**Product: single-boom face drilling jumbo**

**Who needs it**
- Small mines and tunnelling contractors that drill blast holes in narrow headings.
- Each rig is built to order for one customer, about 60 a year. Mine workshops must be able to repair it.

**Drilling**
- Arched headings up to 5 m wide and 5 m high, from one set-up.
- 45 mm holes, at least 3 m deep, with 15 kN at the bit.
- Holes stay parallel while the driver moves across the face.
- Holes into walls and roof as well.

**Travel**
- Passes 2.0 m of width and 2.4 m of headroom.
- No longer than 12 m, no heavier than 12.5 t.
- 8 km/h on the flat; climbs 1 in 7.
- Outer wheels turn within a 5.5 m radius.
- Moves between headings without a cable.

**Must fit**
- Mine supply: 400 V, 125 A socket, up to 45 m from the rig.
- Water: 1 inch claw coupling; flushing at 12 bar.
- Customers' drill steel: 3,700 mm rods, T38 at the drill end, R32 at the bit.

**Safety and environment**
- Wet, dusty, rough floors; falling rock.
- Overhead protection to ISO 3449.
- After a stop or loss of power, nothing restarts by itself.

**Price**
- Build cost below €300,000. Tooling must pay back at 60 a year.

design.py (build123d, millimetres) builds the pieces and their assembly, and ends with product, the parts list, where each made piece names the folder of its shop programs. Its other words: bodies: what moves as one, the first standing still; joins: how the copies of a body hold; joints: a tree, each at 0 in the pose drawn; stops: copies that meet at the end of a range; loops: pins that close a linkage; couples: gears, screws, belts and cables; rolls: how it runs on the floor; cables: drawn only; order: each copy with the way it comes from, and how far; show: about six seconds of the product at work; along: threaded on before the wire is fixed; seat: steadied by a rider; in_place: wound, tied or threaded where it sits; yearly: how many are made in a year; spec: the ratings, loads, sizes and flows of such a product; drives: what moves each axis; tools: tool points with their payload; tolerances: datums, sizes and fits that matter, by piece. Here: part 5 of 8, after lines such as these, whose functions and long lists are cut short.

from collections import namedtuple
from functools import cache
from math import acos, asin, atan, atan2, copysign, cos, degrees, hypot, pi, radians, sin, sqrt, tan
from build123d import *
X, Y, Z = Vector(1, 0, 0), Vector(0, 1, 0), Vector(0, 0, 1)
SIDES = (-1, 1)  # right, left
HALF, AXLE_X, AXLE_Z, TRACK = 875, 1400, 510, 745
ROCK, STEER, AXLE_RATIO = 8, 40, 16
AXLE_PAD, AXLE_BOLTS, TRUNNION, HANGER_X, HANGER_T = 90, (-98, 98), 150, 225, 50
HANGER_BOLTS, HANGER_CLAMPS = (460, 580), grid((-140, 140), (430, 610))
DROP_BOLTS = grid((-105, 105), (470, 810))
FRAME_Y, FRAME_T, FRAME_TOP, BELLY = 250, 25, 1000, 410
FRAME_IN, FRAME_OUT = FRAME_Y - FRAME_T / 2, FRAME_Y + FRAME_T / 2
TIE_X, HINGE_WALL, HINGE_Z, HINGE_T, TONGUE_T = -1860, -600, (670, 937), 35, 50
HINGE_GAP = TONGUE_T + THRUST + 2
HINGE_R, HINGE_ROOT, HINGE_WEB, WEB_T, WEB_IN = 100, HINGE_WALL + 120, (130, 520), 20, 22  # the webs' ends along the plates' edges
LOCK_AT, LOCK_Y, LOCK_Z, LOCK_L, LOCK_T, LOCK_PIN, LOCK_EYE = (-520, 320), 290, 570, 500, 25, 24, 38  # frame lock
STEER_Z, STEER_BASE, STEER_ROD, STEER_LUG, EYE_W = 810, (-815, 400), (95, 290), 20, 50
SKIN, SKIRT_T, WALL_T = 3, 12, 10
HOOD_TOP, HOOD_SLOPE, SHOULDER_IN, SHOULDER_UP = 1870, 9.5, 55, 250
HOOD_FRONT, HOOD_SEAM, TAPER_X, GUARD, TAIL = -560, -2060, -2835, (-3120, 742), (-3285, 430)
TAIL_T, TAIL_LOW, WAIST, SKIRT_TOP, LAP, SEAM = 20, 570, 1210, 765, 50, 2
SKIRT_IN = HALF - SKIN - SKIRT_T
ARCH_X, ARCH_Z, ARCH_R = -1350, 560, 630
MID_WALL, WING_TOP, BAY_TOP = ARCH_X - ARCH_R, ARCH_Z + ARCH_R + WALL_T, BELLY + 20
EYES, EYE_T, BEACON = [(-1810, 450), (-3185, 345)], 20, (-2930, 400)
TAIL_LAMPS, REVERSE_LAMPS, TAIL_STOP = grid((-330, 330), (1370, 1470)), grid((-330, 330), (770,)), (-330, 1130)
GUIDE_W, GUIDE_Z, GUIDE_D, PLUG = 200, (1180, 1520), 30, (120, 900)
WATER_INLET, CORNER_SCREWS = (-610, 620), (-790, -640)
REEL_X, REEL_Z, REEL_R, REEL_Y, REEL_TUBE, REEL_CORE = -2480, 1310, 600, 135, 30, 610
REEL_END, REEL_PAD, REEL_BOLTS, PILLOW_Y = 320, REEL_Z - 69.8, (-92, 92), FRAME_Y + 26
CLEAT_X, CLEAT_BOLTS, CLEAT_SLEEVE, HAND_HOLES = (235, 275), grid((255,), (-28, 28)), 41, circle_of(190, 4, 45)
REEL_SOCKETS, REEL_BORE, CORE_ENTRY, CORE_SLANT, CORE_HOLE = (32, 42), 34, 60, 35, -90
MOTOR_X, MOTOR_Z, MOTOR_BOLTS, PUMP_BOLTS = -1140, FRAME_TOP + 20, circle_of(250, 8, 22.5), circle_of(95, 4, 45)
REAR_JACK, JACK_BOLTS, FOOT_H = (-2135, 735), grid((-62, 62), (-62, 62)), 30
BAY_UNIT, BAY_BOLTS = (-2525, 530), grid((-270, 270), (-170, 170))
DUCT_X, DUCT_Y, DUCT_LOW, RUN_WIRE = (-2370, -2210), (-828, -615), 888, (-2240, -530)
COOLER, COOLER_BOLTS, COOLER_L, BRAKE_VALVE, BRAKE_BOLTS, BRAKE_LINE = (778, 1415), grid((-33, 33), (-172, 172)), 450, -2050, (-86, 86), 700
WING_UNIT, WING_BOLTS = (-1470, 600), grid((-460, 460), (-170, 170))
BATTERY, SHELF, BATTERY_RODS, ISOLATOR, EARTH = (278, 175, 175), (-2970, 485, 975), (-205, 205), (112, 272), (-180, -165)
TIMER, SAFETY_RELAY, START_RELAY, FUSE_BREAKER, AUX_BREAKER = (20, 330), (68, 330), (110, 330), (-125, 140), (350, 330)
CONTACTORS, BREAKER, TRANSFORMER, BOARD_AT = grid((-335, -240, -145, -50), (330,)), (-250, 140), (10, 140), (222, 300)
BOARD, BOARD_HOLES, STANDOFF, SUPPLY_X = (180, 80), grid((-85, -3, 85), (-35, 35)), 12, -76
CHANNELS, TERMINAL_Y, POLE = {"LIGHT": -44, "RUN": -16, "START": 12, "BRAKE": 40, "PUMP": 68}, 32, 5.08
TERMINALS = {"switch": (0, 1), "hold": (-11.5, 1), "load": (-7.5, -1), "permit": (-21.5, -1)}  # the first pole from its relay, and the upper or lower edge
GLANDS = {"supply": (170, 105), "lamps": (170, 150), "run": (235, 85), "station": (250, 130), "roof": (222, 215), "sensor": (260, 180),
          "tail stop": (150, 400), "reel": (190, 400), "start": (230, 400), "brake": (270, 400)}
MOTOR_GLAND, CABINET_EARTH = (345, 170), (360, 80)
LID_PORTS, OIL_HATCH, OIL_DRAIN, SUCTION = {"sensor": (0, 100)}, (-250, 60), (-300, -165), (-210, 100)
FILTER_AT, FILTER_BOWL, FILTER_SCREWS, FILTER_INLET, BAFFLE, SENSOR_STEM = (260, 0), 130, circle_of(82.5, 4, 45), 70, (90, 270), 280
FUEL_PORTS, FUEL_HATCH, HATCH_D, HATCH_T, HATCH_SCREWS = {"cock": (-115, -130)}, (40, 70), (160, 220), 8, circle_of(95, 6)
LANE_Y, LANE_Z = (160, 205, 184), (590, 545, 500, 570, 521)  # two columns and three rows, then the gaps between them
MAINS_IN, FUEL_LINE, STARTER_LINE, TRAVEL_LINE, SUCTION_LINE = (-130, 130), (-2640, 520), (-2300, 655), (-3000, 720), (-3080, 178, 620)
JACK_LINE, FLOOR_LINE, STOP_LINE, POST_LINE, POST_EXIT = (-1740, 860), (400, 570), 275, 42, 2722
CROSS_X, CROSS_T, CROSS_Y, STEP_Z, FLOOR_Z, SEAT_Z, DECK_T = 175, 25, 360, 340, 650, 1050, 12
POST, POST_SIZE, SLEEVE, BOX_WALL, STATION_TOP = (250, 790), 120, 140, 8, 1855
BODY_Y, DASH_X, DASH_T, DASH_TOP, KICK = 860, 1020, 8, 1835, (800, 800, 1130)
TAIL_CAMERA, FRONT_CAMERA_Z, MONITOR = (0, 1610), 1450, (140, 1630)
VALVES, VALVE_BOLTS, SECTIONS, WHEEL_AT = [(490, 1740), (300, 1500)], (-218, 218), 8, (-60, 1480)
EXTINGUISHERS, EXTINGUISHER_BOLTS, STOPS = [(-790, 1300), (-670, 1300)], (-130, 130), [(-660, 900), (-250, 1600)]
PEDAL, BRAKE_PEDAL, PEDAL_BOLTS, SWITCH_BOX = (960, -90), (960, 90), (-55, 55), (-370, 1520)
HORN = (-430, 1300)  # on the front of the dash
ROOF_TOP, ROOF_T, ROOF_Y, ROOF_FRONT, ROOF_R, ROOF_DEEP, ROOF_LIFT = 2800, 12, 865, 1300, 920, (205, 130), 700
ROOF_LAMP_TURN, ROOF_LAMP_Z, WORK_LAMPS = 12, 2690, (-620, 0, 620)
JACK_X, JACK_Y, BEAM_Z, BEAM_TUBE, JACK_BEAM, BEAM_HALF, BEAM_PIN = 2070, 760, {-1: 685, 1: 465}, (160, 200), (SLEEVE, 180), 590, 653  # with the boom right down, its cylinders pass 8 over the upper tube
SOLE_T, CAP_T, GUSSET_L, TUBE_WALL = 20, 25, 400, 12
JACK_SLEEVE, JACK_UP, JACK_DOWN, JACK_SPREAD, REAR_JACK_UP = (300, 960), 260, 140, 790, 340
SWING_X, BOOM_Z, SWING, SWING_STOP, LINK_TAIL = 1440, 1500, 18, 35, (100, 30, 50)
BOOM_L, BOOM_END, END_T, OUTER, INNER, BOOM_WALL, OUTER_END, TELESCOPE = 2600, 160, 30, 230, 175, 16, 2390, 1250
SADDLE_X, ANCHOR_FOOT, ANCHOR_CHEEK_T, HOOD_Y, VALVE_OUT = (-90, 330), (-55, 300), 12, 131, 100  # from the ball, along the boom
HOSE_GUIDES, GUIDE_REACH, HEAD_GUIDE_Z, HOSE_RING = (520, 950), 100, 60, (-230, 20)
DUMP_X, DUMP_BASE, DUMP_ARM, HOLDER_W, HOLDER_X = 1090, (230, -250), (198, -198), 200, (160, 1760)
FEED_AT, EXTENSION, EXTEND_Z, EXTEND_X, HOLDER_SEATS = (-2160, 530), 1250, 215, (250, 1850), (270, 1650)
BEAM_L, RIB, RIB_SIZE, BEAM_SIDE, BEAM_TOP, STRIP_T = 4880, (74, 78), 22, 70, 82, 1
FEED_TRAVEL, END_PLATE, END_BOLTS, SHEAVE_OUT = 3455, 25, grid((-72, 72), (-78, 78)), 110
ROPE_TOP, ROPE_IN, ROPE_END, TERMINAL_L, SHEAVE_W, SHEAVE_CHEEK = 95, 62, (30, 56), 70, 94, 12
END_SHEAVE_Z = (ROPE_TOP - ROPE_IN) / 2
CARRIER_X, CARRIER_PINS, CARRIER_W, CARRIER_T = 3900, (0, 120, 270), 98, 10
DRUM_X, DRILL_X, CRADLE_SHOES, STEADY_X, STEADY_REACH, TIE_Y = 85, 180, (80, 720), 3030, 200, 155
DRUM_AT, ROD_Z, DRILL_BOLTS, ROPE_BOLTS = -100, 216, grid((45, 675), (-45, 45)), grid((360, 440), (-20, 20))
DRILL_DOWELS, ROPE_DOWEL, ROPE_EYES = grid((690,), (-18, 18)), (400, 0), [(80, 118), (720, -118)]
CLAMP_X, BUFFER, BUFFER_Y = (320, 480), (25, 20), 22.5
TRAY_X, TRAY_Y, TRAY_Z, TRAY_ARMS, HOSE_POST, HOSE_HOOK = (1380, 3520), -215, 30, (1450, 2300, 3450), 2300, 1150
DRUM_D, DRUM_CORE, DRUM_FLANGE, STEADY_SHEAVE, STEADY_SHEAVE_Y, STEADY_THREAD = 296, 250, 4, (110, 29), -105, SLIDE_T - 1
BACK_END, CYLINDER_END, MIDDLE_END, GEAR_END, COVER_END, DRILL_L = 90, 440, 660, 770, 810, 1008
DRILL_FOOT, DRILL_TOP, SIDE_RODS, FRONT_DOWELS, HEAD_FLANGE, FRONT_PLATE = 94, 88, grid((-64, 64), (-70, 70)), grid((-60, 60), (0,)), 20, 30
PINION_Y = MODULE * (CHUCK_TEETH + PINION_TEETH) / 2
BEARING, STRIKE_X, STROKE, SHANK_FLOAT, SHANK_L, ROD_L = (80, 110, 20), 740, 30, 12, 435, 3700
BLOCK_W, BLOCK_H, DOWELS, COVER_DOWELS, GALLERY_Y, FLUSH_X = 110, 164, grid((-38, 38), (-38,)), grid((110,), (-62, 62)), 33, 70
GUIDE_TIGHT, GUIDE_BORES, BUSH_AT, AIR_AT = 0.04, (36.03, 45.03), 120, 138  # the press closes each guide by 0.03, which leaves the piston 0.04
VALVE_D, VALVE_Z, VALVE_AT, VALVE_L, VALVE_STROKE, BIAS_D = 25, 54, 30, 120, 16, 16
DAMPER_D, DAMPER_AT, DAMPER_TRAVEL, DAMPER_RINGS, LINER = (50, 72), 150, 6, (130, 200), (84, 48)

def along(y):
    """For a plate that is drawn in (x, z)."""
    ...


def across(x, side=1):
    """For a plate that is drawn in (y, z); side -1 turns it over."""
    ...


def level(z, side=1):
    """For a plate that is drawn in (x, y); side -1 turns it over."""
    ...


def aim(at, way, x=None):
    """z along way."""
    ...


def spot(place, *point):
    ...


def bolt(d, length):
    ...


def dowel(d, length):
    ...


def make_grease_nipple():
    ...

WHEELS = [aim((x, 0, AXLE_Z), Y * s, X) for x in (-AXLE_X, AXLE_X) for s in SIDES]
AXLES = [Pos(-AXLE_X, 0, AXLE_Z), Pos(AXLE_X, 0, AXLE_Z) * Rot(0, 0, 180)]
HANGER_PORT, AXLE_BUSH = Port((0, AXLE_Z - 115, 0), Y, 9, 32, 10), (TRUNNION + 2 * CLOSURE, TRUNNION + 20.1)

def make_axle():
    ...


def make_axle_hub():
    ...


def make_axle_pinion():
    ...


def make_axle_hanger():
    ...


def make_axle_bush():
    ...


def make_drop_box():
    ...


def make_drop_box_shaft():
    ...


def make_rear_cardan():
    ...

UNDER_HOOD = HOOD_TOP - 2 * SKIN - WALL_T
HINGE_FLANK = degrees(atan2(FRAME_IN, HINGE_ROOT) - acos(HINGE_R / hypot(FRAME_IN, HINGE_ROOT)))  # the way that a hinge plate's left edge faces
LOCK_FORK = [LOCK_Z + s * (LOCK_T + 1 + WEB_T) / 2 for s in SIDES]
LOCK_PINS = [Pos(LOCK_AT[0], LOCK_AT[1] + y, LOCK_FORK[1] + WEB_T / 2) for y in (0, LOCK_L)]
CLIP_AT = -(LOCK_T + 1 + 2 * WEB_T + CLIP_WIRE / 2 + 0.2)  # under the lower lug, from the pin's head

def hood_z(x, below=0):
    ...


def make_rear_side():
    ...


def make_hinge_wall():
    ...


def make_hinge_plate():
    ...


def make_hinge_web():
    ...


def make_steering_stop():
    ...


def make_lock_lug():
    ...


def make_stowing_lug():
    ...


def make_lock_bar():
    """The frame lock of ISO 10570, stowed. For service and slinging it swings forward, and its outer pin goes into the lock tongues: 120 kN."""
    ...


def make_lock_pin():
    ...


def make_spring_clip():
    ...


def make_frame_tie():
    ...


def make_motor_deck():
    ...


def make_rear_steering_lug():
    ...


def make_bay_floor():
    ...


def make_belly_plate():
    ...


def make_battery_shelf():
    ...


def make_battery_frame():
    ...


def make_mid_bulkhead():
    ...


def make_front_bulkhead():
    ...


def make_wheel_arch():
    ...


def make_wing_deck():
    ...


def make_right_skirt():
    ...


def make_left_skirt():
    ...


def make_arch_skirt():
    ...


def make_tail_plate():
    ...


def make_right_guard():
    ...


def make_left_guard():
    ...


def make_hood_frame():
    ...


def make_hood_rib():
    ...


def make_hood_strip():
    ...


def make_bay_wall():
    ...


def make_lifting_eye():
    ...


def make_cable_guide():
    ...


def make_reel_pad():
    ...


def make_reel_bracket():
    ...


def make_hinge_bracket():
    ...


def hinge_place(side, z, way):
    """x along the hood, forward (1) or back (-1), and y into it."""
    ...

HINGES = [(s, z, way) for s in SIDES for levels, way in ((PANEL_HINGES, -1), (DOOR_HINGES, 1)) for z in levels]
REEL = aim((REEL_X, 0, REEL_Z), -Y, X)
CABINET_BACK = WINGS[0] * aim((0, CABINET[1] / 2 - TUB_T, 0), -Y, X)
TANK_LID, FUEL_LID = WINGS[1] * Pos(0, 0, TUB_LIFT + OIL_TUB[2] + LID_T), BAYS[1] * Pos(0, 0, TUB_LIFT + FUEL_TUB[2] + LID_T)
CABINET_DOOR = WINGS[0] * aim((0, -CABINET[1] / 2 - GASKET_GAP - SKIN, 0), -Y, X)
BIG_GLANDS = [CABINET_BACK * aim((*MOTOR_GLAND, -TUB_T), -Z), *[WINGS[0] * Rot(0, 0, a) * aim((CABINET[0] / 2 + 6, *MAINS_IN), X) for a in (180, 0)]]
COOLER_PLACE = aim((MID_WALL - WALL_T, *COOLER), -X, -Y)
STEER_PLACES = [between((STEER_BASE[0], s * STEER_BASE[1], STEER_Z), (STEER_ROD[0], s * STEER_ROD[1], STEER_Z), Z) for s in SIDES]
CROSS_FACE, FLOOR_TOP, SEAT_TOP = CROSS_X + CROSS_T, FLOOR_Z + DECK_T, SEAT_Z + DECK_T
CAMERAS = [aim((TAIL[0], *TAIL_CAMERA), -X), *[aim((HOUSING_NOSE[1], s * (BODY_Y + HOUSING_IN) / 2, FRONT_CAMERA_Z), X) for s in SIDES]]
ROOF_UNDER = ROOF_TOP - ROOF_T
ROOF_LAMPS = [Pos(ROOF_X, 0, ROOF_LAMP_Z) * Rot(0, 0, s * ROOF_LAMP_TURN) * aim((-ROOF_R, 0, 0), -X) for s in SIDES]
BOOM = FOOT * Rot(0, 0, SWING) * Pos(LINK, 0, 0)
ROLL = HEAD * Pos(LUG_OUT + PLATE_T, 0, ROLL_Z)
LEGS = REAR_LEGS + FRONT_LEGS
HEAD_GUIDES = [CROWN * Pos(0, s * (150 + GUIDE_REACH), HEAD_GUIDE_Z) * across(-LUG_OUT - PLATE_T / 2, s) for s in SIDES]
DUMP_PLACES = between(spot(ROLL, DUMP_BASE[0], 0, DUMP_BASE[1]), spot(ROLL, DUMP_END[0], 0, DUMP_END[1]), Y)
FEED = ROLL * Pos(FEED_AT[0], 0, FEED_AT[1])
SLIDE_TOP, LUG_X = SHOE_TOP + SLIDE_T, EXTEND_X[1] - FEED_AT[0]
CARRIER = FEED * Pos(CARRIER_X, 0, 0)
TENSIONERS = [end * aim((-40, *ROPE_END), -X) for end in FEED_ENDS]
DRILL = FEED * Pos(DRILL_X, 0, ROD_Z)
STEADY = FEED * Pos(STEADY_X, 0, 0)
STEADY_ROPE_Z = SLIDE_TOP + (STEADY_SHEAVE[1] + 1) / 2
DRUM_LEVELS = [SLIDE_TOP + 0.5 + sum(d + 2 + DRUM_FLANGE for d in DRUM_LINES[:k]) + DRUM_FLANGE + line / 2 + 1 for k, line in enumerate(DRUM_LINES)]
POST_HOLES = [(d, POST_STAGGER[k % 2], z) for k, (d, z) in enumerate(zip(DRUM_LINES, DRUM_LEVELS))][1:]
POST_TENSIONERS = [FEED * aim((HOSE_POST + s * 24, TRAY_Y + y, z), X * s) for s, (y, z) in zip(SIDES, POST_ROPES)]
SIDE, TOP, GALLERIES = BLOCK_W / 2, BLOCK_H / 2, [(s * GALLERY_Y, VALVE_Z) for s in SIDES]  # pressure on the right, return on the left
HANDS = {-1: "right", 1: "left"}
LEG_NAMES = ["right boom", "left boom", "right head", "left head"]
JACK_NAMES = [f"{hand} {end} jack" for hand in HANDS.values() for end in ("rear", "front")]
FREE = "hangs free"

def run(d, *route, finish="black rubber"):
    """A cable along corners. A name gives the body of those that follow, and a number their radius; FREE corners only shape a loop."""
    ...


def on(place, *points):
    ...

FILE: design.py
def lane(side, column, row, rear, front):
    """Down in the rear frame at x = rear, in a loop across the steering hinge, and under the floor to x = front."""
    y, z = side * LANE_Y[column], LANE_Z[row]
    return [(rear, y, z), (HINGE_WALL + 70, y, z), FREE, (-210, y + side * 230, z - 260), "front", (CROSS_X - 70, y, z), (front, y, z)]


def wrap(place, x, z, radius, start, way):
    """Half a turn round a sheave, from its top (1) or bottom (-1), forward (1) or backward (-1)."""
    return on(place, (x + way * radius, 0, z + start * radius), (x + way * radius, 0, z - start * radius))


def boom_loop(side):
    """From a valve bank along the boom's side, and in a loop that the telescope takes up, to the guide on the head."""
    y, guide = side * (OUTER / 2 + GUIDE_REACH), HEAD_GUIDES[side > 0].position
    return ["front", (PORTS, side * 505, BANK_Z), (1400, side * 495, BANK_Z), FREE, (1560, side * 300 - 130, BANK_Z + 150), "boom",
            *on(BOOM, (HOSE_GUIDES[0] - 220, y, 0)), 300, spot(BOOM, HOSE_GUIDES[1] + 280, y, 0), 560, spot(BOOM, 1200, y + side * 120, -1020), "head", guide + Vector(-120, -100, -960),
            230, guide - X * 240]


def tripod_hose(leg, name, *start):
    return run(12, 120, *start, f"{name} barrel", *on(leg.barrel, (155, 0, 420), (155, 0, 190), (VALVE_OUT, 0, 190)))


def inside(x, z, out):
    """In the cabinet, this far from its back wall."""
    return spot(CABINET_BACK, x, z, out)


def terminal(channel, kind, *outs):
    """In front of one of the relay board's terminals."""
    x, edge = TERMINALS[kind]
    return [inside(BOARD_AT[0] + CHANNELS[channel] + x + POLE / 2, BOARD_AT[1] + edge * TERMINAL_Y, STANDOFF + 9 + out) for out in outs]


def over(gear, dx, out, high):
    """Down onto a switch's upper terminals; a negative height comes up to its lower ones."""
    return [inside(gear[0] + dx, gear[1] + z, out) for z in (high, copysign(34, high))]


def pole(battery, sign):
    return Vector(SHELF) + (110 * sign, battery * (BATTERY[1] / 2 + 0.2) + 55, BATTERY[2] + 18)


def drill_hose(k, *end):
    """Out of the bundle in the tray, through the post and round the drum."""
    d, y, z = POST_HOLES[k]
    turn = DRUM_CORE // 2 + d // 2 + 2
    rear = DRUM_X + DRUM_AT - turn
    return run(d, "feed", turn, *on(FEED, BUNDLE_END, (HOSE_POST + 150, TRAY_Y + y, z), (HOSE_POST - 200, TRAY_Y + y, z)),
               "steady", *on(FEED, (330, TRAY_Y + 40, z), (rear, -turn, z), (rear, turn, z)), "drill", *on(DRILL, *end))


def in_gland(gland, *depths):
    """Points on the line of one of the cabinet's small glands."""
    x, z = GLANDS[gland]
    return [(WING_UNIT[0] + x, y, WING_TOP + z) for y in depths]


PORTS, BANK_Z, CONSOLE_Z = DASH_X - DASH_T / 2, VALVES[0][1], VALVES[1][1]
INSIDE_TAIL, TAIL_RUN, ROOF_RUN, LAMP_Z = TAIL[0] + TAIL_T, TAIL[0] + 85, ROOF_FRONT - 150, ROOF_TOP - ROOF_DEEP[1] + 30
SIDE_RUN, GLAND_Z, RING = 335, WING_TOP + MAINS_IN[1], spot(ROLL, HOLDER_X[1] + 6, *HOSE_RING)
RIGHT_GUIDE, LEFT_GUIDE = (place.position for place in HEAD_GUIDES)
PUMP_Z, JUNCTION, JACK_FEED = 880, (JACK_LINE[0], 110, JACK_LINE[1]), (1950, 380, 870)
EARTH_STUD, SWITCH = spot(CABINET_BACK, *CABINET_EARTH, 0), Vector(SHELF) + (*ISOLATOR, 170)
BUNDLE_END, DRUM_Z = (HOSE_POST + 600, TRAY_Y, TRAY_Z + 42), [z - ROD_Z for _, _, z in POST_HOLES]
FAN_OUT, HIGH_RUN = (BOARD_AT[0] + 28, BOARD_AT[1] + 50, 150), WING_TOP + GLANDS["start"][1]  # where the station's cable parts into its pairs
EARTH_WIRE = "#7fae2a rubber"
DASH_WIRE, FLOOR_WIRE, LAMP_WIRE = 1062, (FLOOR_LINE[0] - 15, FLOOR_LINE[1] + 20), POST[0] + POST_LINE

# Mains, 400 V 125 A: plug, trailing cable, slip ring, main breaker (its handle is outside the cabinet's door, and locks it), and from there
#   the line, star and delta contactors and the main motor (55 kW, 100 A);
#   behind the line contactor, through a 16 A breaker, the water booster (4 kW, 8 A) and the compressor (3 kW, 6 A);
#   through a 4 A breaker, the 1.5 kVA transformer.
# The earth core (16 mm2) ends on an M10 stud in the cabinet's wall, from which the frame and the door are bonded.
# 24 V, two 70 Ah batteries on the alternator and a 25 A charger, through the isolator: starter (150 A, fuse 250 A), and cabinet and oil cooler's fan (8 A,
# by its thermostat; fuse 60 A); the frame is the return.
# Stop circuit: the three stop buttons lie in series on both channels of the safety relay, the tail's by a lead of its own. The relay comes in only when
# the reset button is let go, and that starts nothing. One contact feeds the board's RUN channel; the other two lie after the board, in the leads
# to the timer and to the brake solenoid, so that a stuck relay on the board can't defeat a stop.
# The relay board (fuse 6.3 A) is switched from the switch box, one pair of the station's cable to each input, and its five relays feed
#   LIGHT: the lamp contactor (seven work lamps 20 A, tail lamps and beacon 1.3 A);
#   RUN, by the key: the diesel's run solenoid (0.8 A), and the three channels below;
#   START, while the starter button is held: the start relay, which feeds the starter's solenoid (40 A, 6 mm2);
#   BRAKE: the brake valve's solenoid (1 A). The brake-off button pulls it in, and it holds itself through the park button and the reel's limit switch,
#   which opens with three turns of cable left; the rig then moves only while brake-off is held;
#   PUMP, through the oil level and temperature switch and the main breaker's auxiliary contact: the timer (0.8 A). The pump-on button pulls it in, and it
#   holds itself through the pump-off button. The timer pulls in line and star, and after 6 s drops star and, 50 ms later, pulls in delta; star and delta each
#   feed the other's coil through a break contact. After a stop, hot or low oil, or a loss of mains (which trips the breaker), only pump-on starts it, in star.
# The monitor and its three cameras (0.6 A) come on with the key; the tail's looks down on the trailing cable and the floor behind.
# The horn (2 A) has a twin lead from its push in the switch box.
# Oil: the triple pump gives up to 148 l/min, at 230 bar for percussion and 210 for feed and boom (lift and swing are relieved at 175); 77 l/min for rotation; 12 l/min at 80 bar for the damper.
# Drilling takes 42 kW for percussion (110 l/min), 6 for rotation (45 bar) and 1.6 for the damper: 55 kW at the shaft. When rotation rises toward 210 bar (27 kW),
# the drilling valve's anti-jamming stage drops percussion to collaring pressure (130 bar, 18 kW), and the piston pump's regulator holds the sum to 55 kW.
# Hand valves: eight for the boom, head, roll, dump and extension; eight for jacks, beams, reel and roof, each with its own relief; the drilling valve for feed,
# rotation and percussion; the flushing valve for water and air. They are fed by the triple pump or, as is the steering unit, by the diesel's gear pump.
# The diesel's travel pump feeds the drop box's motor (92 l/min, 420 bar; at 40 cm3, 10 km/h); its flushing oil loses up to 14 kW in the air cooler.
# The drilling oil comes back through the water cooler, and all oil through the filter.
# Hoses: main suction DN63 (1.3 m/s); suction of gear and charge pump DN38 (71 l/min, 1.0 m/s); percussion, feed and boom DN25 (5 m/s);
# rotation DN19 (4.5 m/s); damper DN6; gear pump DN16 (4.2 m/s); return DN38 (237 l/min, 3.5 m/s).
# Brakes: the gear pump charges the brake valve's accumulator, which holds both axles' spring brakes off while the solenoid is on; the brake pedal lets
# that pressure down by degrees, and the park button or a loss of power or oil altogether. The travel pedal's pilot oil comes from behind that solenoid.
CABLES = [
    # mains
    run(37, "rear", *on(aim((TAIL[0], *PLUG), -X, -Y), (0, 110, 60)), (TAIL[0] - 60, PLUG[0] - 20, 1330), (REEL_X - 520, 90, 1350)),
    run(37, "reel", *on(REEL, (REEL_CORE / 2, 0, CORE_HOLE), (CLEAT_X[0] - 20, 0, CORE_HOLE))),
    run(28, "reel", 86, *on(REEL, (CLEAT_X[0] - 20, 0, CORE_HOLE), ((CORE_ENTRY - CORE_HOLE) * tan(radians(CORE_SLANT)) - 1, 0, CORE_HOLE), (-2, 0, CORE_ENTRY), (0, 0, REEL_END + 60))),
    run(37, "rear", (REEL_X + 100, -540, REEL_Z), (-2200, -540, REEL_Z), (-2050, -470, GLAND_Z), (-1820, -470, GLAND_Z)),
    run(25, "rear", inside(-320, BREAKER[1] + 34, 54), inside(-320, CONTACTORS[0][1] - 34, 54)),
    *[run(16, "rear", *over(a, 0, out, 95)[::-1], *over(b, 0, out, 95)) for a, b, out in zip(CONTACTORS, CONTACTORS[1:3], (110, 90))],
    run(6, "rear", (-1640, -460, GLAND_Z + 44), (-1640, -460, 1420), (-1595, -460, 1420), (-1595, -460, GLAND_Z + 44)),
    run(6, "rear", (-1595, -460, GLAND_Z - 24), (-1595, -460, 1270), (-1545, -460, 1270), (-1545, -460, GLAND_Z - 24)),
    run(37, "rear", inside(*CONTACTORS[2], 137), inside(*CONTACTORS[2], 284), *on(BIG_GLANDS[0], (0, 0, -290), (0, 0, 110))),
    run(10, "rear", *over(CONTACTORS[0], -25, 69, 118)[::-1], *over(AUX_BREAKER, 0, 69, 118)),
    run(12, "rear", (-1110, -460, 1496), (-1110, -460, 1450), (-1110, -730, 1450), *on(BIG_GLANDS[2], (10, 0, -66), (10, 0, 100)), (-944, -690, 1620), (-860, -680, 1620)),
    run(12, "rear", (-1130, -460, 1496), (-1130, -460, 1430), (-1130, -745, 1430), *on(BIG_GLANDS[2], (-10, 0, -86), (-10, 0, 140)), (-885, -560, 1400), (-885, 330, 1400),
        (-800, 330, 1300), (-800, 410, 1300)),
    run(9, "rear", (-1720, -440, GLAND_Z - 24), (-1720, -440, 1255), (-1200, -440, 1255), EARTH_STUD + Vector(-50, -14, 0), EARTH_STUD + Vector(-11, -14, 0), finish=EARTH_WIRE),
    run(9, "rear", EARTH_STUD + Y * 20, EARTH_STUD + Y * 60, (-1010, -346, 1265), (-1010, -430, 1265), (-1010, -430, WING_TOP + 12.4), finish=EARTH_WIRE),
    run(6, "rear", EARTH_STUD - Y * 25, EARTH_STUD - Y * 360, (-1640, -766, 1280), spot(CABINET_DOOR, BREAKER[0] + 14, BREAKER[1], -8), finish=EARTH_WIRE),
    # 24 V, rear: the cells in series, minus to the frame, plus through the isolator's fuses to starter and cabinet
    run(14, "rear", pole(1, -1), pole(1, -1) + Z * 60, pole(-1, 1) + Z * 60, pole(-1, 1)),
    run(14, "rear", pole(-1, -1) - Vector(0, 9, 5), Vector(SHELF) + (-115, EARTH[1] + 40, BATTERY[2] + 25), Vector(SHELF) + (*EARTH, BATTERY[2] + 13), Vector(SHELF) + (*EARTH, 6)),
    run(14, "rear", pole(1, 1), pole(1, 1) + Z * 90, SWITCH + Vector(-85, -10, 113), SWITCH - X * 85, SWITCH - X * 32, finish="red rubber"),
    run(14, "rear", SWITCH + X * 32, SWITCH + X * 80, (-2778, 212, SWITCH.Z), (-2778, 212, STARTER_LINE[1]), (STARTER_LINE[0], 212, STARTER_LINE[1]),
        (STARTER_LINE[0], -365, STARTER_LINE[1]), (BAY_UNIT[0], -365, 690), finish="red rubber"),
    run(14, "rear", SWITCH + Vector(32, 0, 20), SWITCH + Vector(120, 0, 20), (-2700, 560, 1450), (-2100, 400, 1450), (-1960, 350, 1445), (-1835, 300, 1330), (-1835, -SIDE_RUN, 1305),
        *in_gland("supply", -SIDE_RUN, -470), (-1350, -470, 1305), finish="red rubber"),
    run(8, "rear", SWITCH + Vector(32, 0, -22), SWITCH + Vector(130, 0, -22), (-2660, 560, COOLER[1]), *on(COOLER_PLACE, (220, 0, COOLER_L / 2 + 6), (128, 0, COOLER_L / 2 + 6)), finish="red rubber"),
    run(8, "rear", inside(-40, TRANSFORMER[1] + 34, 45), inside(-40, CONTACTORS[3][1] - 34, 45), finish="red rubber"),
    run(8, "rear", inside(95, TRANSFORMER[1] + 34, 40), *over(START_RELAY, -7, 40, -60), finish="red rubber"),
    run(6, "rear", inside(120, 165, 50), inside(BOARD_AT[0] + SUPPLY_X, 165, 50), inside(BOARD_AT[0] + SUPPLY_X, BOARD_AT[1] - TERMINAL_Y, 50), inside(BOARD_AT[0] + SUPPLY_X, BOARD_AT[1] - TERMINAL_Y, STANDOFF + 9)),
    # the board's loads
    run(4, "rear", *terminal("LIGHT", "load", 0, 45), inside(160, 240, 66), *over(CONTACTORS[3], 30, 66, -90)),
    run(4, "rear", *terminal("START", "load", 0, 38), inside(205, 250, 59), *over(START_RELAY, 7, 59, -78)),
    run(4, "rear", *terminal("RUN", "permit", 0, 54), inside(160, 258, 75), *over(SAFETY_RELAY, 12, 75, -72)),
    run(4, "rear", *terminal("BRAKE", "load", 0, 69), inside(240, 250, 90), *over(SAFETY_RELAY, 0, 90, -80)),
    run(4, "rear", *terminal("PUMP", "load", 0, 81), inside(270, 244, 102), *over(SAFETY_RELAY, -12, 102, -86)),
    run(4, "rear", *over(SAFETY_RELAY, -12, 80, 60)[::-1], *over(TIMER, 8, 80, 60)),
    *[run(6, "rear", *over(TIMER, 0, out, 75)[::-1], *over(contactor, 0, out, 75)) for contactor, out in zip(CONTACTORS, (29, 39, 49))],
    run(8, "rear", *terminal("RUN", "load", 0, 25), inside(200, 175, 46), *in_gland("run", -470, -352), (-1900, -360, 1285), (-2030, -378, 1292), (RUN_WIRE[0], -378, 1292),
        (*RUN_WIRE, 1292), (*RUN_WIRE, BAY_TOP + 450)),
    run(8, "rear", *over(START_RELAY, 0, 55, 100)[::-1], *in_gland("start", -461, -305), (-1865, -305, HIGH_RUN), (-1965, -420, HIGH_RUN), (-2120, -420, HIGH_RUN),
        (RUN_WIRE[0], RUN_WIRE[1] + 8, 1400), (RUN_WIRE[0], RUN_WIRE[1] + 6, 1130), (RUN_WIRE[0], -300, 1100), (RUN_WIRE[0], -300, 820), (-2560, -365, 820), (-2560, -365, 745), finish="red rubber"),
    run(8, "rear", *over(SAFETY_RELAY, 0, 90, 105)[::-1], inside(GLANDS["brake"][0], 435, 90), *in_gland("brake", -450, -280), (-1800, -280, HIGH_RUN), (-1900, -215, HIGH_RUN), (-2030, -215, HIGH_RUN),
        (-2030, -215, 540), (BRAKE_VALVE + 48, -100, 540), (BRAKE_VALVE + 48, -53, 540)),
    # the tail's stop button, the reel's limit switch, and the pump's two permits
    run(8, "rear", *over(SAFETY_RELAY, 12, 35, 70)[::-1], *in_gland("tail stop", -441, -355), (-1875, -355, HIGH_RUN), (-1975, -470, HIGH_RUN), (-2700, -470, HIGH_RUN), (-3100, -400, 1500),
        (-3140, TAIL_STOP[0] - 40, TAIL_STOP[1]), (TAIL_RUN - 25, *TAIL_STOP), (INSIDE_TAIL, *TAIL_STOP)),
    run(8, "rear", *terminal("BRAKE", "hold", 0, 40), inside(240, 385, 61), *in_gland("reel", -445, -330), (-1870, -330, HIGH_RUN), (-1970, -445, HIGH_RUN), (-2060, -445, HIGH_RUN), (-2150, -700, 1450),
        (-2330, -700, REEL_Z + 20), (REEL_X + 45, -700, REEL_Z + 20)),
    run(4, "rear", *terminal("PUMP", "permit", 0, 200), inside(240, 215, 221), *over(BREAKER, 80, 221, 75)[:1], *over(BREAKER, 80, 90, 75)),
    run(12, "rear", *over(CONTACTORS[3], 25, 85, -105)[::-1], inside(GLANDS["lamps"][0], 225, 85), *in_gland("lamps", -491, -SIDE_RUN), (-1850, -SIDE_RUN, 1350),
        (-2000, -360, 1450), (-2900, -360, 1450), (-3050, -330, 1580), (TAIL_RUN, -330, 1580), (TAIL_RUN, -330, 770), (INSIDE_TAIL, -330, 770)),
    run(10, "rear", (TAIL_RUN, -330, 1560), (TAIL_RUN, 330, 1560), (TAIL_RUN, 330, 770), (INSIDE_TAIL, 330, 770)),
    *[run(8, "rear", (TAIL_RUN, y, z + 50), (TAIL_RUN, y, z), (INSIDE_TAIL, y, z)) for y, z in TAIL_LAMPS],
    run(8, "rear", (TAIL_RUN, 300, 1560), (BEACON[0] + 20, BEACON[1], 1600), (BEACON[0] + 3, BEACON[1], hood_z(BEACON[0], 16))),
    run(8, "rear", (WING_UNIT[0], 680, 1630), (WING_UNIT[0], -SIDE_RUN, 1630), (-1210, -SIDE_RUN, 1630), *in_gland("sensor", -SIDE_RUN, -490),
        *terminal("PUMP", "permit", 63, 0)),
    # 24 V, station and roof
    *[run(4, "rear", inside(*FAN_OUT), *terminal(channel, "switch", 70, 0)) for channel in CHANNELS],
    *[run(4, "rear", inside(*FAN_OUT), *terminal(channel, "hold", 70, 0)) for channel in ("BRAKE", "PUMP")],
    run(8, "rear", inside(*FAN_OUT), inside(FAN_OUT[0], 415, 150), inside(SAFETY_RELAY[0] + 12, 415, 150), *over(SAFETY_RELAY, 12, 102, 85)),  # two stop channels and the reset
    run(14, "rear", inside(*FAN_OUT), *in_gland("station", -556, -SIDE_RUN), (-690, -SIDE_RUN, GLAND_Z), (-690, -LANE_Y[0], GLAND_Z),
        *lane(-1, 0, 0, -690, DASH_WIRE), (DASH_WIRE, -LANE_Y[0], STOPS[1][1]), (DASH_WIRE + 10, *STOPS[1]), (PORTS + DASH_T + 2, *STOPS[1])),
    run(10, "front", (DASH_WIRE, -LANE_Y[0], 1550), (DASH_WIRE, -280, 1570), (DASH_WIRE + 5, *SWITCH_BOX), (PORTS + DASH_T + 2, *SWITCH_BOX)),
    run(6, "front", (PORTS + DASH_T + 2, *SWITCH_BOX), (DASH_WIRE - 10, *SWITCH_BOX), (DASH_WIRE - 10, HORN[0], HORN[1] + 120), (DASH_WIRE - 10, HORN[0], HORN[1] + 47)),
    run(8, "front", (FLOOR_WIRE[0], -LANE_Y[0], 575), (FLOOR_WIRE[0], -400, 565), (STOP_LINE, STOPS[0][0], 565), (STOP_LINE, *STOPS[0]), (CROSS_FACE + DECK_T, *STOPS[0])),
    run(10, "rear", *over(CONTACTORS[3], -10, 116, -115)[::-1], *in_gland("roof", -522, -315), (-730, -315, 1415), (-730, -LANE_Y[2], 1415),
        *lane(-1, 2, 3, -730, FLOOR_WIRE[0] - 60), (FLOOR_WIRE[0] - 20, -LANE_Y[2], 625), (FLOOR_WIRE[0], -90, 625), (FLOOR_WIRE[0], 130, 625), (FLOOR_WIRE[0], 225, 567), (FLOOR_WIRE[0], 400, FLOOR_WIRE[1]),
        (LAMP_WIRE, 560, FLOOR_WIRE[1]), (LAMP_WIRE, POST[1], FLOOR_WIRE[1]), (LAMP_WIRE, POST[1], FLOOR_TOP + 60), "roof", (LAMP_WIRE - 4, POST[1], POST_EXIT),
        (ROOF_RUN, POST[1], POST_EXIT), (ROOF_RUN, WORK_LAMPS[0] + 60, POST_EXIT)),
    *[run(8, "roof", (ROOF_RUN, y + 80, POST_EXIT), (ROOF_RUN - 15, y, LAMP_Z), (ROOF_FRONT - 110, y, LAMP_Z)) for y in WORK_LAMPS],
    *[run(8, "roof", *[(x, WORK_LAMPS[2], LAMP_Z) for x in (ROOF_FRONT - 110, ROOF_RUN - 60)], (420, 600, ROOF_UNDER - 125), *on(lamp, (0, -25, -450), (0, 0, -100), (0, 0, -20))) for lamp in ROOF_LAMPS],
    run(6, "rear", (INSIDE_TAIL, *TAIL_CAMERA), (-3150, *TAIL_CAMERA), (-3100, -245, TAIL_CAMERA[1]), (-660, -245, TAIL_CAMERA[1]), (-660, -LANE_Y[2], 1500),
        *lane(-1, 2, 0, -660, DASH_WIRE), (DASH_WIRE, -LANE_Y[2], 1260), (1045, MONITOR[0], 1300), (DASH_WIRE, *MONITOR), (PORTS + 22, *MONITOR)),
    *[run(6, "front", *on(camera, (0, 0, -10), (0, 0, -450)), (1170, s * 520, FRONT_CAMERA_Z), (1045, s * 300, MONITOR[1]), (DASH_WIRE, *MONITOR), (PORTS + 22, *MONITOR))
      for s, camera in zip(SIDES, CAMERAS[1:])],
    run(4, "front", (DASH_WIRE, -LANE_Y[0], 1570), (DASH_WIRE, MONITOR[0], 1570), (DASH_WIRE, *MONITOR), (PORTS + 22, *MONITOR)),
    # oil, water, air and fuel in the carrier
    run(12, "rear", spot(FUEL_LID, FUEL_PORTS["cock"][0], FUEL_PORTS["cock"][1] - 17, 20), (FUEL_LINE[0], 298, 832), (FUEL_LINE[0], 298, FUEL_LINE[1]), (FUEL_LINE[0], -415, FUEL_LINE[1])),
    run(50, "rear", (-2755, -395, 1005), (-2965, -395, 1005), (-2965, -715, 1005), (-2965, -715, 520), finish="stainless steel"),  # exhaust
    run(50, "rear", 150, (-1680, SUCTION_LINE[1], 1270), (-1690, *SUCTION_LINE[1:]), SUCTION_LINE, (SUCTION_LINE[0], -130, SUCTION_LINE[2]), (SUCTION_LINE[0], -230, TRAVEL_LINE[1]), (SUCTION_LINE[0], -475, TRAVEL_LINE[1])),
    run(25, "rear", (-2975, -445, 752), (-2975, -290, 762), (-2975, 185, 762), (-2700, 185, 735), (-1830, 175, 735), (-1720, 110, 745), (-1440, 110, 760), (-1440, -110, 790), (-1330, -160, 830), (-1000, -160, 830), (-930, -160, PUMP_Z - 10)),
    *[run(25, "rear", (TRAVEL_LINE[0], -445, TRAVEL_LINE[1] + dz), (TRAVEL_LINE[0], -185, TRAVEL_LINE[1] + dz), (x, -185, TRAVEL_LINE[1] + dz), (x, -60, TRAVEL_LINE[1] + dz + 25))
      for x, dz in ((-930, -15), (-880, 15))],
    run(20, "rear", (TRAVEL_LINE[0], -445, 678), (TRAVEL_LINE[0], 278, 678), (-2200, 278, 678), (-2200, 278, 1120), (-2200, 785, 1120), (-2200, 785, COOLER[1] - 150)),
    run(20, "rear", (-2080, 785, COOLER[1] + 150), (-2080, 785, 1660), (-2080, 620, 1690), (WING_UNIT[0] + FILTER_AT[0] - 70, 600, 1690)),
    run(76, "rear", 230, (-1680, 384, WING_TOP + SUCTION[1]), (-1680, 0, WING_TOP + SUCTION[1]), (-1680, 0, 830), (MOTOR_X - 100, 0, 830)),
    run(38, "rear", (MOTOR_X, -50, PUMP_Z), (MOTOR_X, -170, PUMP_Z), (-800, -LANE_Y[0], PUMP_Z), *lane(-1, 0, 1, -800, 1150),
        (1150, -LANE_Y[0], BANK_Z - 14), (1150, -408, BANK_Z - 28), (PORTS, -408, BANK_Z - 28)),
    run(30, "rear", (MOTOR_X + 40, -50, 760), (MOTOR_X + 40, -140, 760), *lane(-1, 0, 2, MOTOR_X + 40, 1192),
        (1192, -LANE_Y[0], BANK_Z - 32), (1192, -450, BANK_Z - 32), (PORTS, -450, BANK_Z - 32)),

    run(13, "rear", (MOTOR_X + 55, 0, 670), (-1040, 0, 670), (-1040, -LANE_Y[2], 670), *lane(-1, 2, 4, -1040, 1120), (1120, -LANE_Y[2], 1560), (1045, -LANE_Y[2], 1640), (1045, -290, 1678),
        (DASH_WIRE, -440, 1672), (DASH_WIRE, -530, BANK_Z - 41), (PORTS, -530, BANK_Z - 41)),
    run(25, "front", (1150, -LANE_Y[0], 1560), (1150, 160, BANK_Z), (1150, 335, BANK_Z), (PORTS, 335, BANK_Z)),
    run(50, "rear", 150, (-790, -430, 1650), (-828, LANE_Y[0], 1650), *lane(1, 0, 2, -828, 1232), (1232, LANE_Y[0], 1100), (1232, -90, 1400), (1232, -90, BANK_Z + 20),
        (1232, -412, BANK_Z + 20), (PORTS, -412, BANK_Z + 20)),
    run(32, "front", (1228, LANE_Y[0], 1000), (1190, LANE_Y[0], 1200), (1190, LANE_Y[0], BANK_Z), (1190, 415, BANK_Z), (PORTS, 415, BANK_Z)),
    run(50, "rear", 150, (-735, -430, 1667), (-735, WING_UNIT[1], 1667), spot(TANK_LID, FILTER_AT[0] + 90, 0, FILTER_INLET)),
    run(14, "rear", (-3020, -445, 756), (-3020, -230, 760), (-3020, -140, 795), (-2880, -150, 795), (-2700, -190, 765), (-2000, -175, 751), (-1700, -175, 751), (-1400, -LANE_Y[1], 790), (-850, -LANE_Y[1], 790),
        *lane(-1, 1, 2, -850, 760), (850, -190, 450), (*PEDAL, 450), (*PEDAL, FLOOR_TOP)),  # from the travel pedal to the travel pump's servo
    # brakes: supply, pilot oil for the travel pedal, the brake pedal's line, and release lines to the rocking axle and across the hinge
    run(12, "rear", (-2140, 179, 735), (-2090, 125, 735), (-2090, 125, 490), (-2090, 60, 490)),
    run(12, "rear", (-2140, -178, 754), (-2090, -125, 754), (-2090, -125, 490), (-2090, -60, 490)),
    run(12, "rear", (-2010, 60, 490), (-2010, 110, 490), (-2010, 110, 700), (-1960, 190, 700), (-1830, 195, 700), (-1760, 224, 700), (-660, 224, 700),
        *lane(1, 2, 3, -660, 760), (850, 190, 450), (*BRAKE_PEDAL, 450), (*BRAKE_PEDAL, FLOOR_TOP)),
    run(12, "rear", (BRAKE_VALVE + 70, 0, 495), (-1925, 0, 495), (-1925, 0, BRAKE_LINE), (-1800, 0, BRAKE_LINE), (-1560, 0, 715), "rear axle", (-AXLE_X, 0, 715), (-AXLE_X, 0, AXLE_Z + 150)),
    run(12, "rear", (-1570, 0, 715), (-1480, LANE_Y[1], 715), (-880, LANE_Y[1], 715), *lane(1, 1, 2, -880, AXLE_X - 74)),
    # steering, water and air
    run(22, "front", (1150, -LANE_Y[0] + 10, 1400), (1130, WHEEL_AT[0], WHEEL_AT[1] + 18), (PORTS, WHEEL_AT[0], WHEEL_AT[1] + 18)),
    run(22, "front", (1150, -LANE_Y[0] + 10, 1510), (1085, -80, 1540), (1075, 215, 1530), (PORTS, 215, CONSOLE_Z + 10)),
    run(25, "rear", (WATER_INLET[0], -SKIRT_IN, WATER_INLET[1]), (-610, -560, WATER_INLET[1]), (-610, -560, 1080), (-610, -200, 1080), (-610, -200, 1400), (-610, -500, 1400), (-710, -500, 1400)),
    run(22, "rear", (-765, -440, 1450), (-765, -LANE_Y[1], 1450), *lane(-1, 1, 1, -765, 1115), (1115, -LANE_Y[1], 1500), (1095, -LANE_Y[1], BANK_Z - 12), (1095, -340, BANK_Z - 12), (PORTS, -340, BANK_Z - 12)),
    run(14, "rear", (-735, 490, 1392), (-735, LANE_Y[1], 1392), *lane(1, 1, 1, -735, 1150), (1150, LANE_Y[1], 1600), (1090, 0, 1615), (1062, -130, 1640), (1062, -130, BANK_Z - 12), (1062, -302, BANK_Z - 12), (PORTS, -302, BANK_Z - 12)),
    *[run(d, "front", (PORTS, y, BANK_Z + 14), (1070, y, BANK_Z + 14), (1160, y, BANK_Z + 65), (x - 50, y - 20, BANK_Z + 65), (x, -480, BANK_Z + 25)) for d, y, x in ((22, -340, 1330), (14, -302, 1360))],
    *[run(16, f"{HANDS[s]} steering barrel", *on(places[0], (-48, 0, 520), (-130, 0, 520)), FREE, (-110, s * 300, 350), "front", (CROSS_X - 70, s * LANE_Y[1], LANE_Z[0]), (1095, s * LANE_Y[1], LANE_Z[0]),
          (1095, s * LANE_Y[1], 1370), (1095, WHEEL_AT[0] + s * 18, 1370), (1095, WHEEL_AT[0] + s * 18, WHEEL_AT[1]), (PORTS, WHEEL_AT[0] + s * 18, WHEEL_AT[1])) for s, places in zip(SIDES, STEER_PLACES)],
    # jacks, reel and roof
    run(22, "rear", JUNCTION, (-1550, 110, 930), (-700, 110, 930), (-700, LANE_Y[0] + 5, 800), *lane(1, 0, 0, -700, 1125), (1125, 172, CONSOLE_Z), (PORTS, 172, CONSOLE_Z)),
    *[run(14, "rear", JUNCTION, (JACK_LINE[0], s * 370, JACK_LINE[1]), (REAR_JACK[0], s * 370, JACK_LINE[1]), (REAR_JACK[0], s * (REAR_JACK[1] - 48), JACK_LINE[1])) for s in SIDES],
    run(14, "rear", (-2060, 370, JACK_LINE[1]), (-2060, 390, REEL_Z), (REEL_X + 41, 390, REEL_Z)),
    *[run(12, "front", (FLOOR_LINE[0] + 15, LANE_Y[0], LANE_Z[0] - 12), (FLOOR_LINE[0] + 15, 160 + s * 60, 567 + 30 * (s < 0)), (FLOOR_LINE[0] + 15, s * 400, 560), (POST[0], s * 560, 540),
          (POST[0], s * POST[1], 540), (POST[0], s * POST[1], FLOOR_TOP - 44)) for s in SIDES],
    run(25, "front", (PORTS, JACK_FEED[1], CONSOLE_Z), (1130, JACK_FEED[1], CONSOLE_Z), (1130, *JACK_FEED[1:]), JACK_FEED),
    *[run(12, "front", JACK_FEED, (JACK_FEED[0], s * 540, 880), (JACK_X - 35, s * 540, 880), (JACK_X - 35, s * 50, 880), f"{HANDS[s]} jack beam",
          (JACK_X + 55, s * 50, 880), (JACK_X + 55, s * 665, 880), (JACK_X, s * 665, 1050), (JACK_X, s * JACK_Y, 1050), (JACK_X, s * JACK_Y, JACK_SLEEVE[1] + CAP_T)) for s in SIDES],
    *[run(10, "front", JACK_FEED, (1975, -s * 500, 905), (1975, -s * 658, 880), (1983, -s * 658, BEAM_Z[s]), (JACK_X, -s * 658, BEAM_Z[s]), (JACK_X, -s * (BEAM_HALF + CAP_T), BEAM_Z[s])) for s in SIDES],
    # boom, on its left side
    run(45, *boom_loop(1), LEFT_GUIDE + X * 100),
    run(14, "head", 50, LEFT_GUIDE + X * 100, LEFT_GUIDE + X * 155, *on(ROLL, (135, 117, 0), (330, 117, 0))),  # along the housing, inside all that rolls
    run(12, "boom", *on(BOOM, (HOSE_GUIDES[0] - 60, 210, -20), (80, 190, -200), (60, 55, -190), (100, 55, -55), (BOOM_END + 110, 55, -55), (BOOM_END + 160, 34, -34))),
    tripod_hose(LEGS[0], LEG_NAMES[0], "boom", *on(BOOM, (620, 210, -20), (640, 100, -150), (660, -230, -160))),
    tripod_hose(LEGS[1], LEG_NAMES[1], "boom", spot(BOOM, 620, 215, -20)),
    tripod_hose(LEGS[2], LEG_NAMES[2], "head", RIGHT_GUIDE - X * 60, RIGHT_GUIDE + Vector(-400, -180, -400)),
    tripod_hose(LEGS[3], LEG_NAMES[3], "head", LEFT_GUIDE - X * 60, LEFT_GUIDE + Vector(-400, 150, -260)),
    run(14, "head", 50, LEFT_GUIDE + X * 100, LEFT_GUIDE + X * 155, 150, LEFT_GUIDE + Vector(155, 0, -560),
        "dump barrel", *on(DUMP_PLACES[0], (0, -520, 130), (0, -84, 130))),  # its loop winds round the roll unit
    # feed and drill, on the boom's right side
    run(76, *boom_loop(-1), RIGHT_GUIDE + X * 260, RIGHT_GUIDE + Vector(160, 20, -970), "holder", 1500, RING + Vector(-900, 0, -980),
        RING + Vector(110, 0, -510), 230, RING + Vector(380, 0, -25), RING + Vector(-200, 0, 20),
        "feed", *on(FEED, (TRAY_X[1] + 170, TRAY_Y, BUNDLE_END[2] + 3), BUNDLE_END)),
    run(40, "holder", 350, RING + Vector(190, 0, -140), RING + Vector(400, -50, -330), RING + Vector(-20, -60, -860), RING + Vector(-440, -60, -720), 130, RING + Vector(-330, 20, 170),
        *on(ROLL, (700, -190, EXTEND_Z), (400, -190, EXTEND_Z), (400, -38, EXTEND_Z))),
    *[drill_hose(k, (-16, 135, DRUM_Z[k]), (-16, y + 11, VALVE_Z - 11)) for k, (y, _) in enumerate(GALLERIES)],
    *[drill_hose(k, (0, 140, DRUM_Z[k]), (180, 185, DRUM_Z[k]), (x - 85, 215, DRUM_Z[k]), (x, y, z)) for k, x, y, z in ((2, 585, PINION_Y + 40, 0), (3, 530, PINION_Y + 28, 29))],
    drill_hose(4, (0, 140, DRUM_Z[4]), (180, 190, DRUM_Z[4]), (COVER_END + FLUSH_X, 215, DRUM_Z[4]), (COVER_END + FLUSH_X, 73, 0)),
    *[drill_hose(k, (0, 135, DRUM_Z[k]), (180, 150, DRUM_Z[k]), (x - 60, 150, DRUM_Z[k]), (x - 5, 80, z + 50), (x, 8, z + 9)) for k, x, z in ((5, CYLINDER_END + DAMPER_AT + 5, SIDE), (6, STRIKE_X, DRILL_TOP))],
    run(8, "drill", *on(DRILL, (600, 150, DRUM_Z[6]), (COVER_END + AIR_AT, 140, DRUM_Z[6]), (COVER_END + AIR_AT, 8, 58))),  # air for the front bush
    run(14, "feed", *on(FEED, BUNDLE_END, (HOSE_POST + 200, TRAY_Y, TRAY_Z + 32), (TRAY_X[0] - 30, TRAY_Y, TRAY_Z + 32), (HOSE_HOOK + 120, TRAY_Y, -145), (200, TRAY_Y, -145),
                        (-85, -32, -190), (-85, -32, -45), (50, -32, -45), (90, -24, -35))),
    # the steady's pull and return ropes, and the feed's
    run(6, "feed", 130, spot(POST_TENSIONERS[0], 0, 0, 45), "steady", *on(FEED, *[(DRUM_X + DRUM_AT - 130, s * 130, DRUM_LEVELS[0]) for s in SIDES]),
        "drill", spot(FEED, DRILL_X + ROPE_EYES[0][0] - 18, ROPE_EYES[0][1], SLIDE_TOP + 14), finish="steel"),
    run(6, "drill", 54, spot(FEED, DRILL_X + ROPE_EYES[1][0] + 18, ROPE_EYES[1][1], STEADY_ROPE_Z),
        "steady", *on(STEADY, *[(54, STEADY_SHEAVE_Y - s * 54, STEADY_ROPE_Z) for s in SIDES]), "feed", spot(POST_TENSIONERS[1], 0, 0, 45), finish="steel"),
    *[run(10, "drill", 80, spot(FEED, DRILL_X + clamp + way * TERMINAL_L, 0, ROPE_TOP), "feed", *wrap(FEED, end, END_SHEAVE_Z, ROPE_TOP - END_SHEAVE_Z, 1, way),
          spot(FEED, end - way * 200, 0, -ROPE_IN - 0.5), "carrier", *wrap(CARRIER, pin, 0, ROPE_IN, -1, -way), spot(CARRIER, pin + way * 110, 0, ROPE_IN),
          "feed", spot(tensioner, 0, 0, TERMINAL_L), finish="steel")
      for clamp, end, pin, way, tensioner in ((CLAMP_X[1], BEAM_L + SHEAVE_OUT, CARRIER_PINS[2], 1, TENSIONERS[1]), (CLAMP_X[0], -SHEAVE_OUT, CARRIER_PINS[1], -1, TENSIONERS[0]))],
]


SHOW = [
    {"light": True, "seconds": 0.3},
    {"move": {**dict.fromkeys(JACK_NAMES, 200), "roof": -250, "seat lift": -100}, "seconds": 0.8},
    {"move": {"steering": 15, "travel": 80 * AXLE_RATIO, "reel": -90}, "seconds": 1},
    {"move": {"steering": 0, "travel": 160 * AXLE_RATIO, "reel": -180, "right jack beam": 500, "left jack beam": 500, "roof": 0, "seat lift": 0}, "seconds": 1},
    {"move": dict.fromkeys(JACK_NAMES, 0), "seconds": 0.6},
    {"move": {"boom swing": -SWING, "head swing": SWING, "boom lift": 25, "head tilt": -25, "telescope": 900}, "seconds": 1.4},
    {"move": {"feed roll": -90, "feed extension": 1000, "feed dump": 10}, "seconds": 1.2},
    {"move": {"drill feed": 3200, "rod rotation": 1800, "percussion": -STROKE}, "seconds": 2, "steady": True},
    {"move": {"drill feed": 0, "percussion": 0}, "seconds": 0.8},
]

if __name__ == "__main__":
    assembly = Compound(children=[
        # Rear frame
        *[along(s * FRAME_Y) * make_rear_side() for s in SIDES],  # Rear side
        across(HINGE_WALL - FRAME_T / 2) * make_hinge_wall(),  # Hinge wall-1
        across(TIE_X) * make_frame_tie(),  # Frame tie-1
        *[level(z + s * (HINGE_GAP + HINGE_T) / 2) * make_hinge_plate() for z in HINGE_Z for s in SIDES],  # Hinge plate
        *[level(z, s) * Rot(0, 0, HINGE_FLANK) * across(HINGE_R - WEB_IN) * make_hinge_web() for z in HINGE_Z for s in SIDES],  # Hinge web
        *[level(HINGE_Z[0] + (HINGE_GAP + HINGE_T) / 2, s) * make_steering_stop() for s in SIDES],  # Steering stop
        *[Pos(STEER_BASE[0], y * STEER_BASE[1], STEER_Z + s * (EYE_W + STEER_LUG) / 2) * Rot(0, 0, 90 * y) * make_rear_steering_lug() for y in SIDES for s in SIDES],  # Rear steering lug
        Pos(MOTOR_X, 0, (FRAME_TOP + MOTOR_Z) / 2) * make_motor_deck(),  # Motor deck-1
        *[Pos(REEL_X, 0, 0) * level(REEL_PAD - 10, s) * make_reel_pad() for s in SIDES],  # Reel pad
        *[Pos(REEL_X, 0, REEL_Z) * along(s * (REEL_END + 12.5)) * make_reel_bracket() for s in SIDES],  # Reel bracket
        across(TAIL[0] + TAIL_T / 2) * make_tail_plate(),  # Tail plate-1
        *[level((BELLY + BAY_TOP) / 2, s) * make_bay_floor() for s in SIDES],  # Bay floor
        level((BELLY + BAY_TOP) / 2) * make_belly_plate(),  # Belly plate-1
        Pos(*SHELF) * Pos(0, 0, -7.5) * make_battery_shelf(),  # Battery shelf-1
        Pos(*SHELF) * Pos(0, 0, 7.5) * make_battery_frame(),  # Battery frame-1
        *[across(MID_WALL - WALL_T / 2, s) * make_mid_bulkhead() for s in SIDES],  # Mid bulkhead
        across(HOOD_FRONT - WALL_T / 2) * make_front_bulkhead(),  # Front bulkhead-1
        *[Pos(*LOCK_AT, z) * make_lock_lug() for z in LOCK_FORK],  # Lock lug
        *[Pos(LOCK_AT[0], LOCK_AT[1] + LOCK_L, z) * make_stowing_lug() for z in LOCK_FORK],  # Stowing lug
        Pos(*LOCK_AT, LOCK_Z) * make_lock_bar(),  # Lock bar-1
        *[pin * make_lock_pin() for pin in LOCK_PINS],  # Lock pin
        *[pin * Pos(0, 0, CLIP_AT) * make_spring_clip() for pin in LOCK_PINS],  # Spring clip
        *[Pos(ARCH_X, 0, ARCH_Z) * along(y) * make_wheel_arch() for y in (-480, SKIRT_IN)],  # Wheel arch
        *[level(WING_TOP - WALL_T / 2, s) * make_wing_deck() for s in SIDES],  # Wing deck
        make_right_skirt(),  # Right skirt-1
        make_left_skirt(),  # Left skirt-1
        *[along(s * (SKIRT_IN + SKIRT_T / 2)) * make_arch_skirt() for s in SIDES],  # Arch skirt
        make_hood_frame(),  # Hood frame-1
        *[along(s * EYES[0][1]) * make_hood_rib() for s in SIDES],  # Hood rib
        *[level(UNDER_HOOD + WALL_T + SKIN / 2, s) * make_hood_strip() for s in SIDES],  # Hood strip
        make_bay_wall(),  # Bay wall-1
        *[hinge_place(s, z, 1) * make_hinge_bracket() for s, z, _ in HINGES],  # Hinge bracket
        *[Pos(HOOD_SEAM, s * HALF, z) * dowel(8, 20) for s, z, _ in HINGES],  # Dowel 8x20
        make_right_guard(),  # Right guard-1
        make_left_guard(),  # Left guard-1
        *[Pos(EYES[0][0], 0, UNDER_HOOD + WALL_T) * along(s * EYES[0][1]) * make_lifting_eye() for s in SIDES],  # Lifting eye
        *[Pos(EYES[1][0], 0, hood_z(EYES[1][0], 2 * SKIN)) * Rot(0, -HOOD_SLOPE, 0) * along(s * EYES[1][1]) * make_lifting_eye() for s in SIDES],  # Lifting eye
        across(TAIL[0] - GUIDE_D / 2) * make_cable_guide(),  # Cable guide-1
        # Rear drive line and steering cylinders
        Pos(0, 0, AXLE_Z) * make_drop_box(),  # Drop box-1
        Pos(0, 0, AXLE_Z) * make_drop_box_shaft(),  # Drop box shaft-1
        *[aim((HINGE_WALL, y, z), X) * bolt(16, 50) for y, z in DROP_BOLTS],  # Bolt M16x50
        AXLES[0] * make_axle(),  # Axle-1
        AXLES[0] * make_axle_pinion(),  # Axle pinion-1
        *[place * make_axle_hub() for place in WHEELS[:2]],  # Axle hub
        *[across(-AXLE_X + s * HANGER_X) * make_axle_hanger() for s in SIDES],  # Axle hanger
        *[aim((-AXLE_X + s * HANGER_X - HANGER_T / 2, 0, AXLE_Z), X) * make_axle_bush() for s in SIDES],  # Axle bush
        *[across(-AXLE_X + s * HANGER_X) * aim(HANGER_PORT.at, -Y) * make_grease_nipple() for s in SIDES],  # Grease nipple
        *[aim((-AXLE_X + x * HANGER_X, s * FRAME_OUT, z), Y * s) * bolt(16, 50) for s in SIDES for x in SIDES for z in HANGER_BOLTS],  # Bolt M16x50
        Pos(0, 0, AXLE_Z) * make_rear_cardan(),  # Rear cardan-1
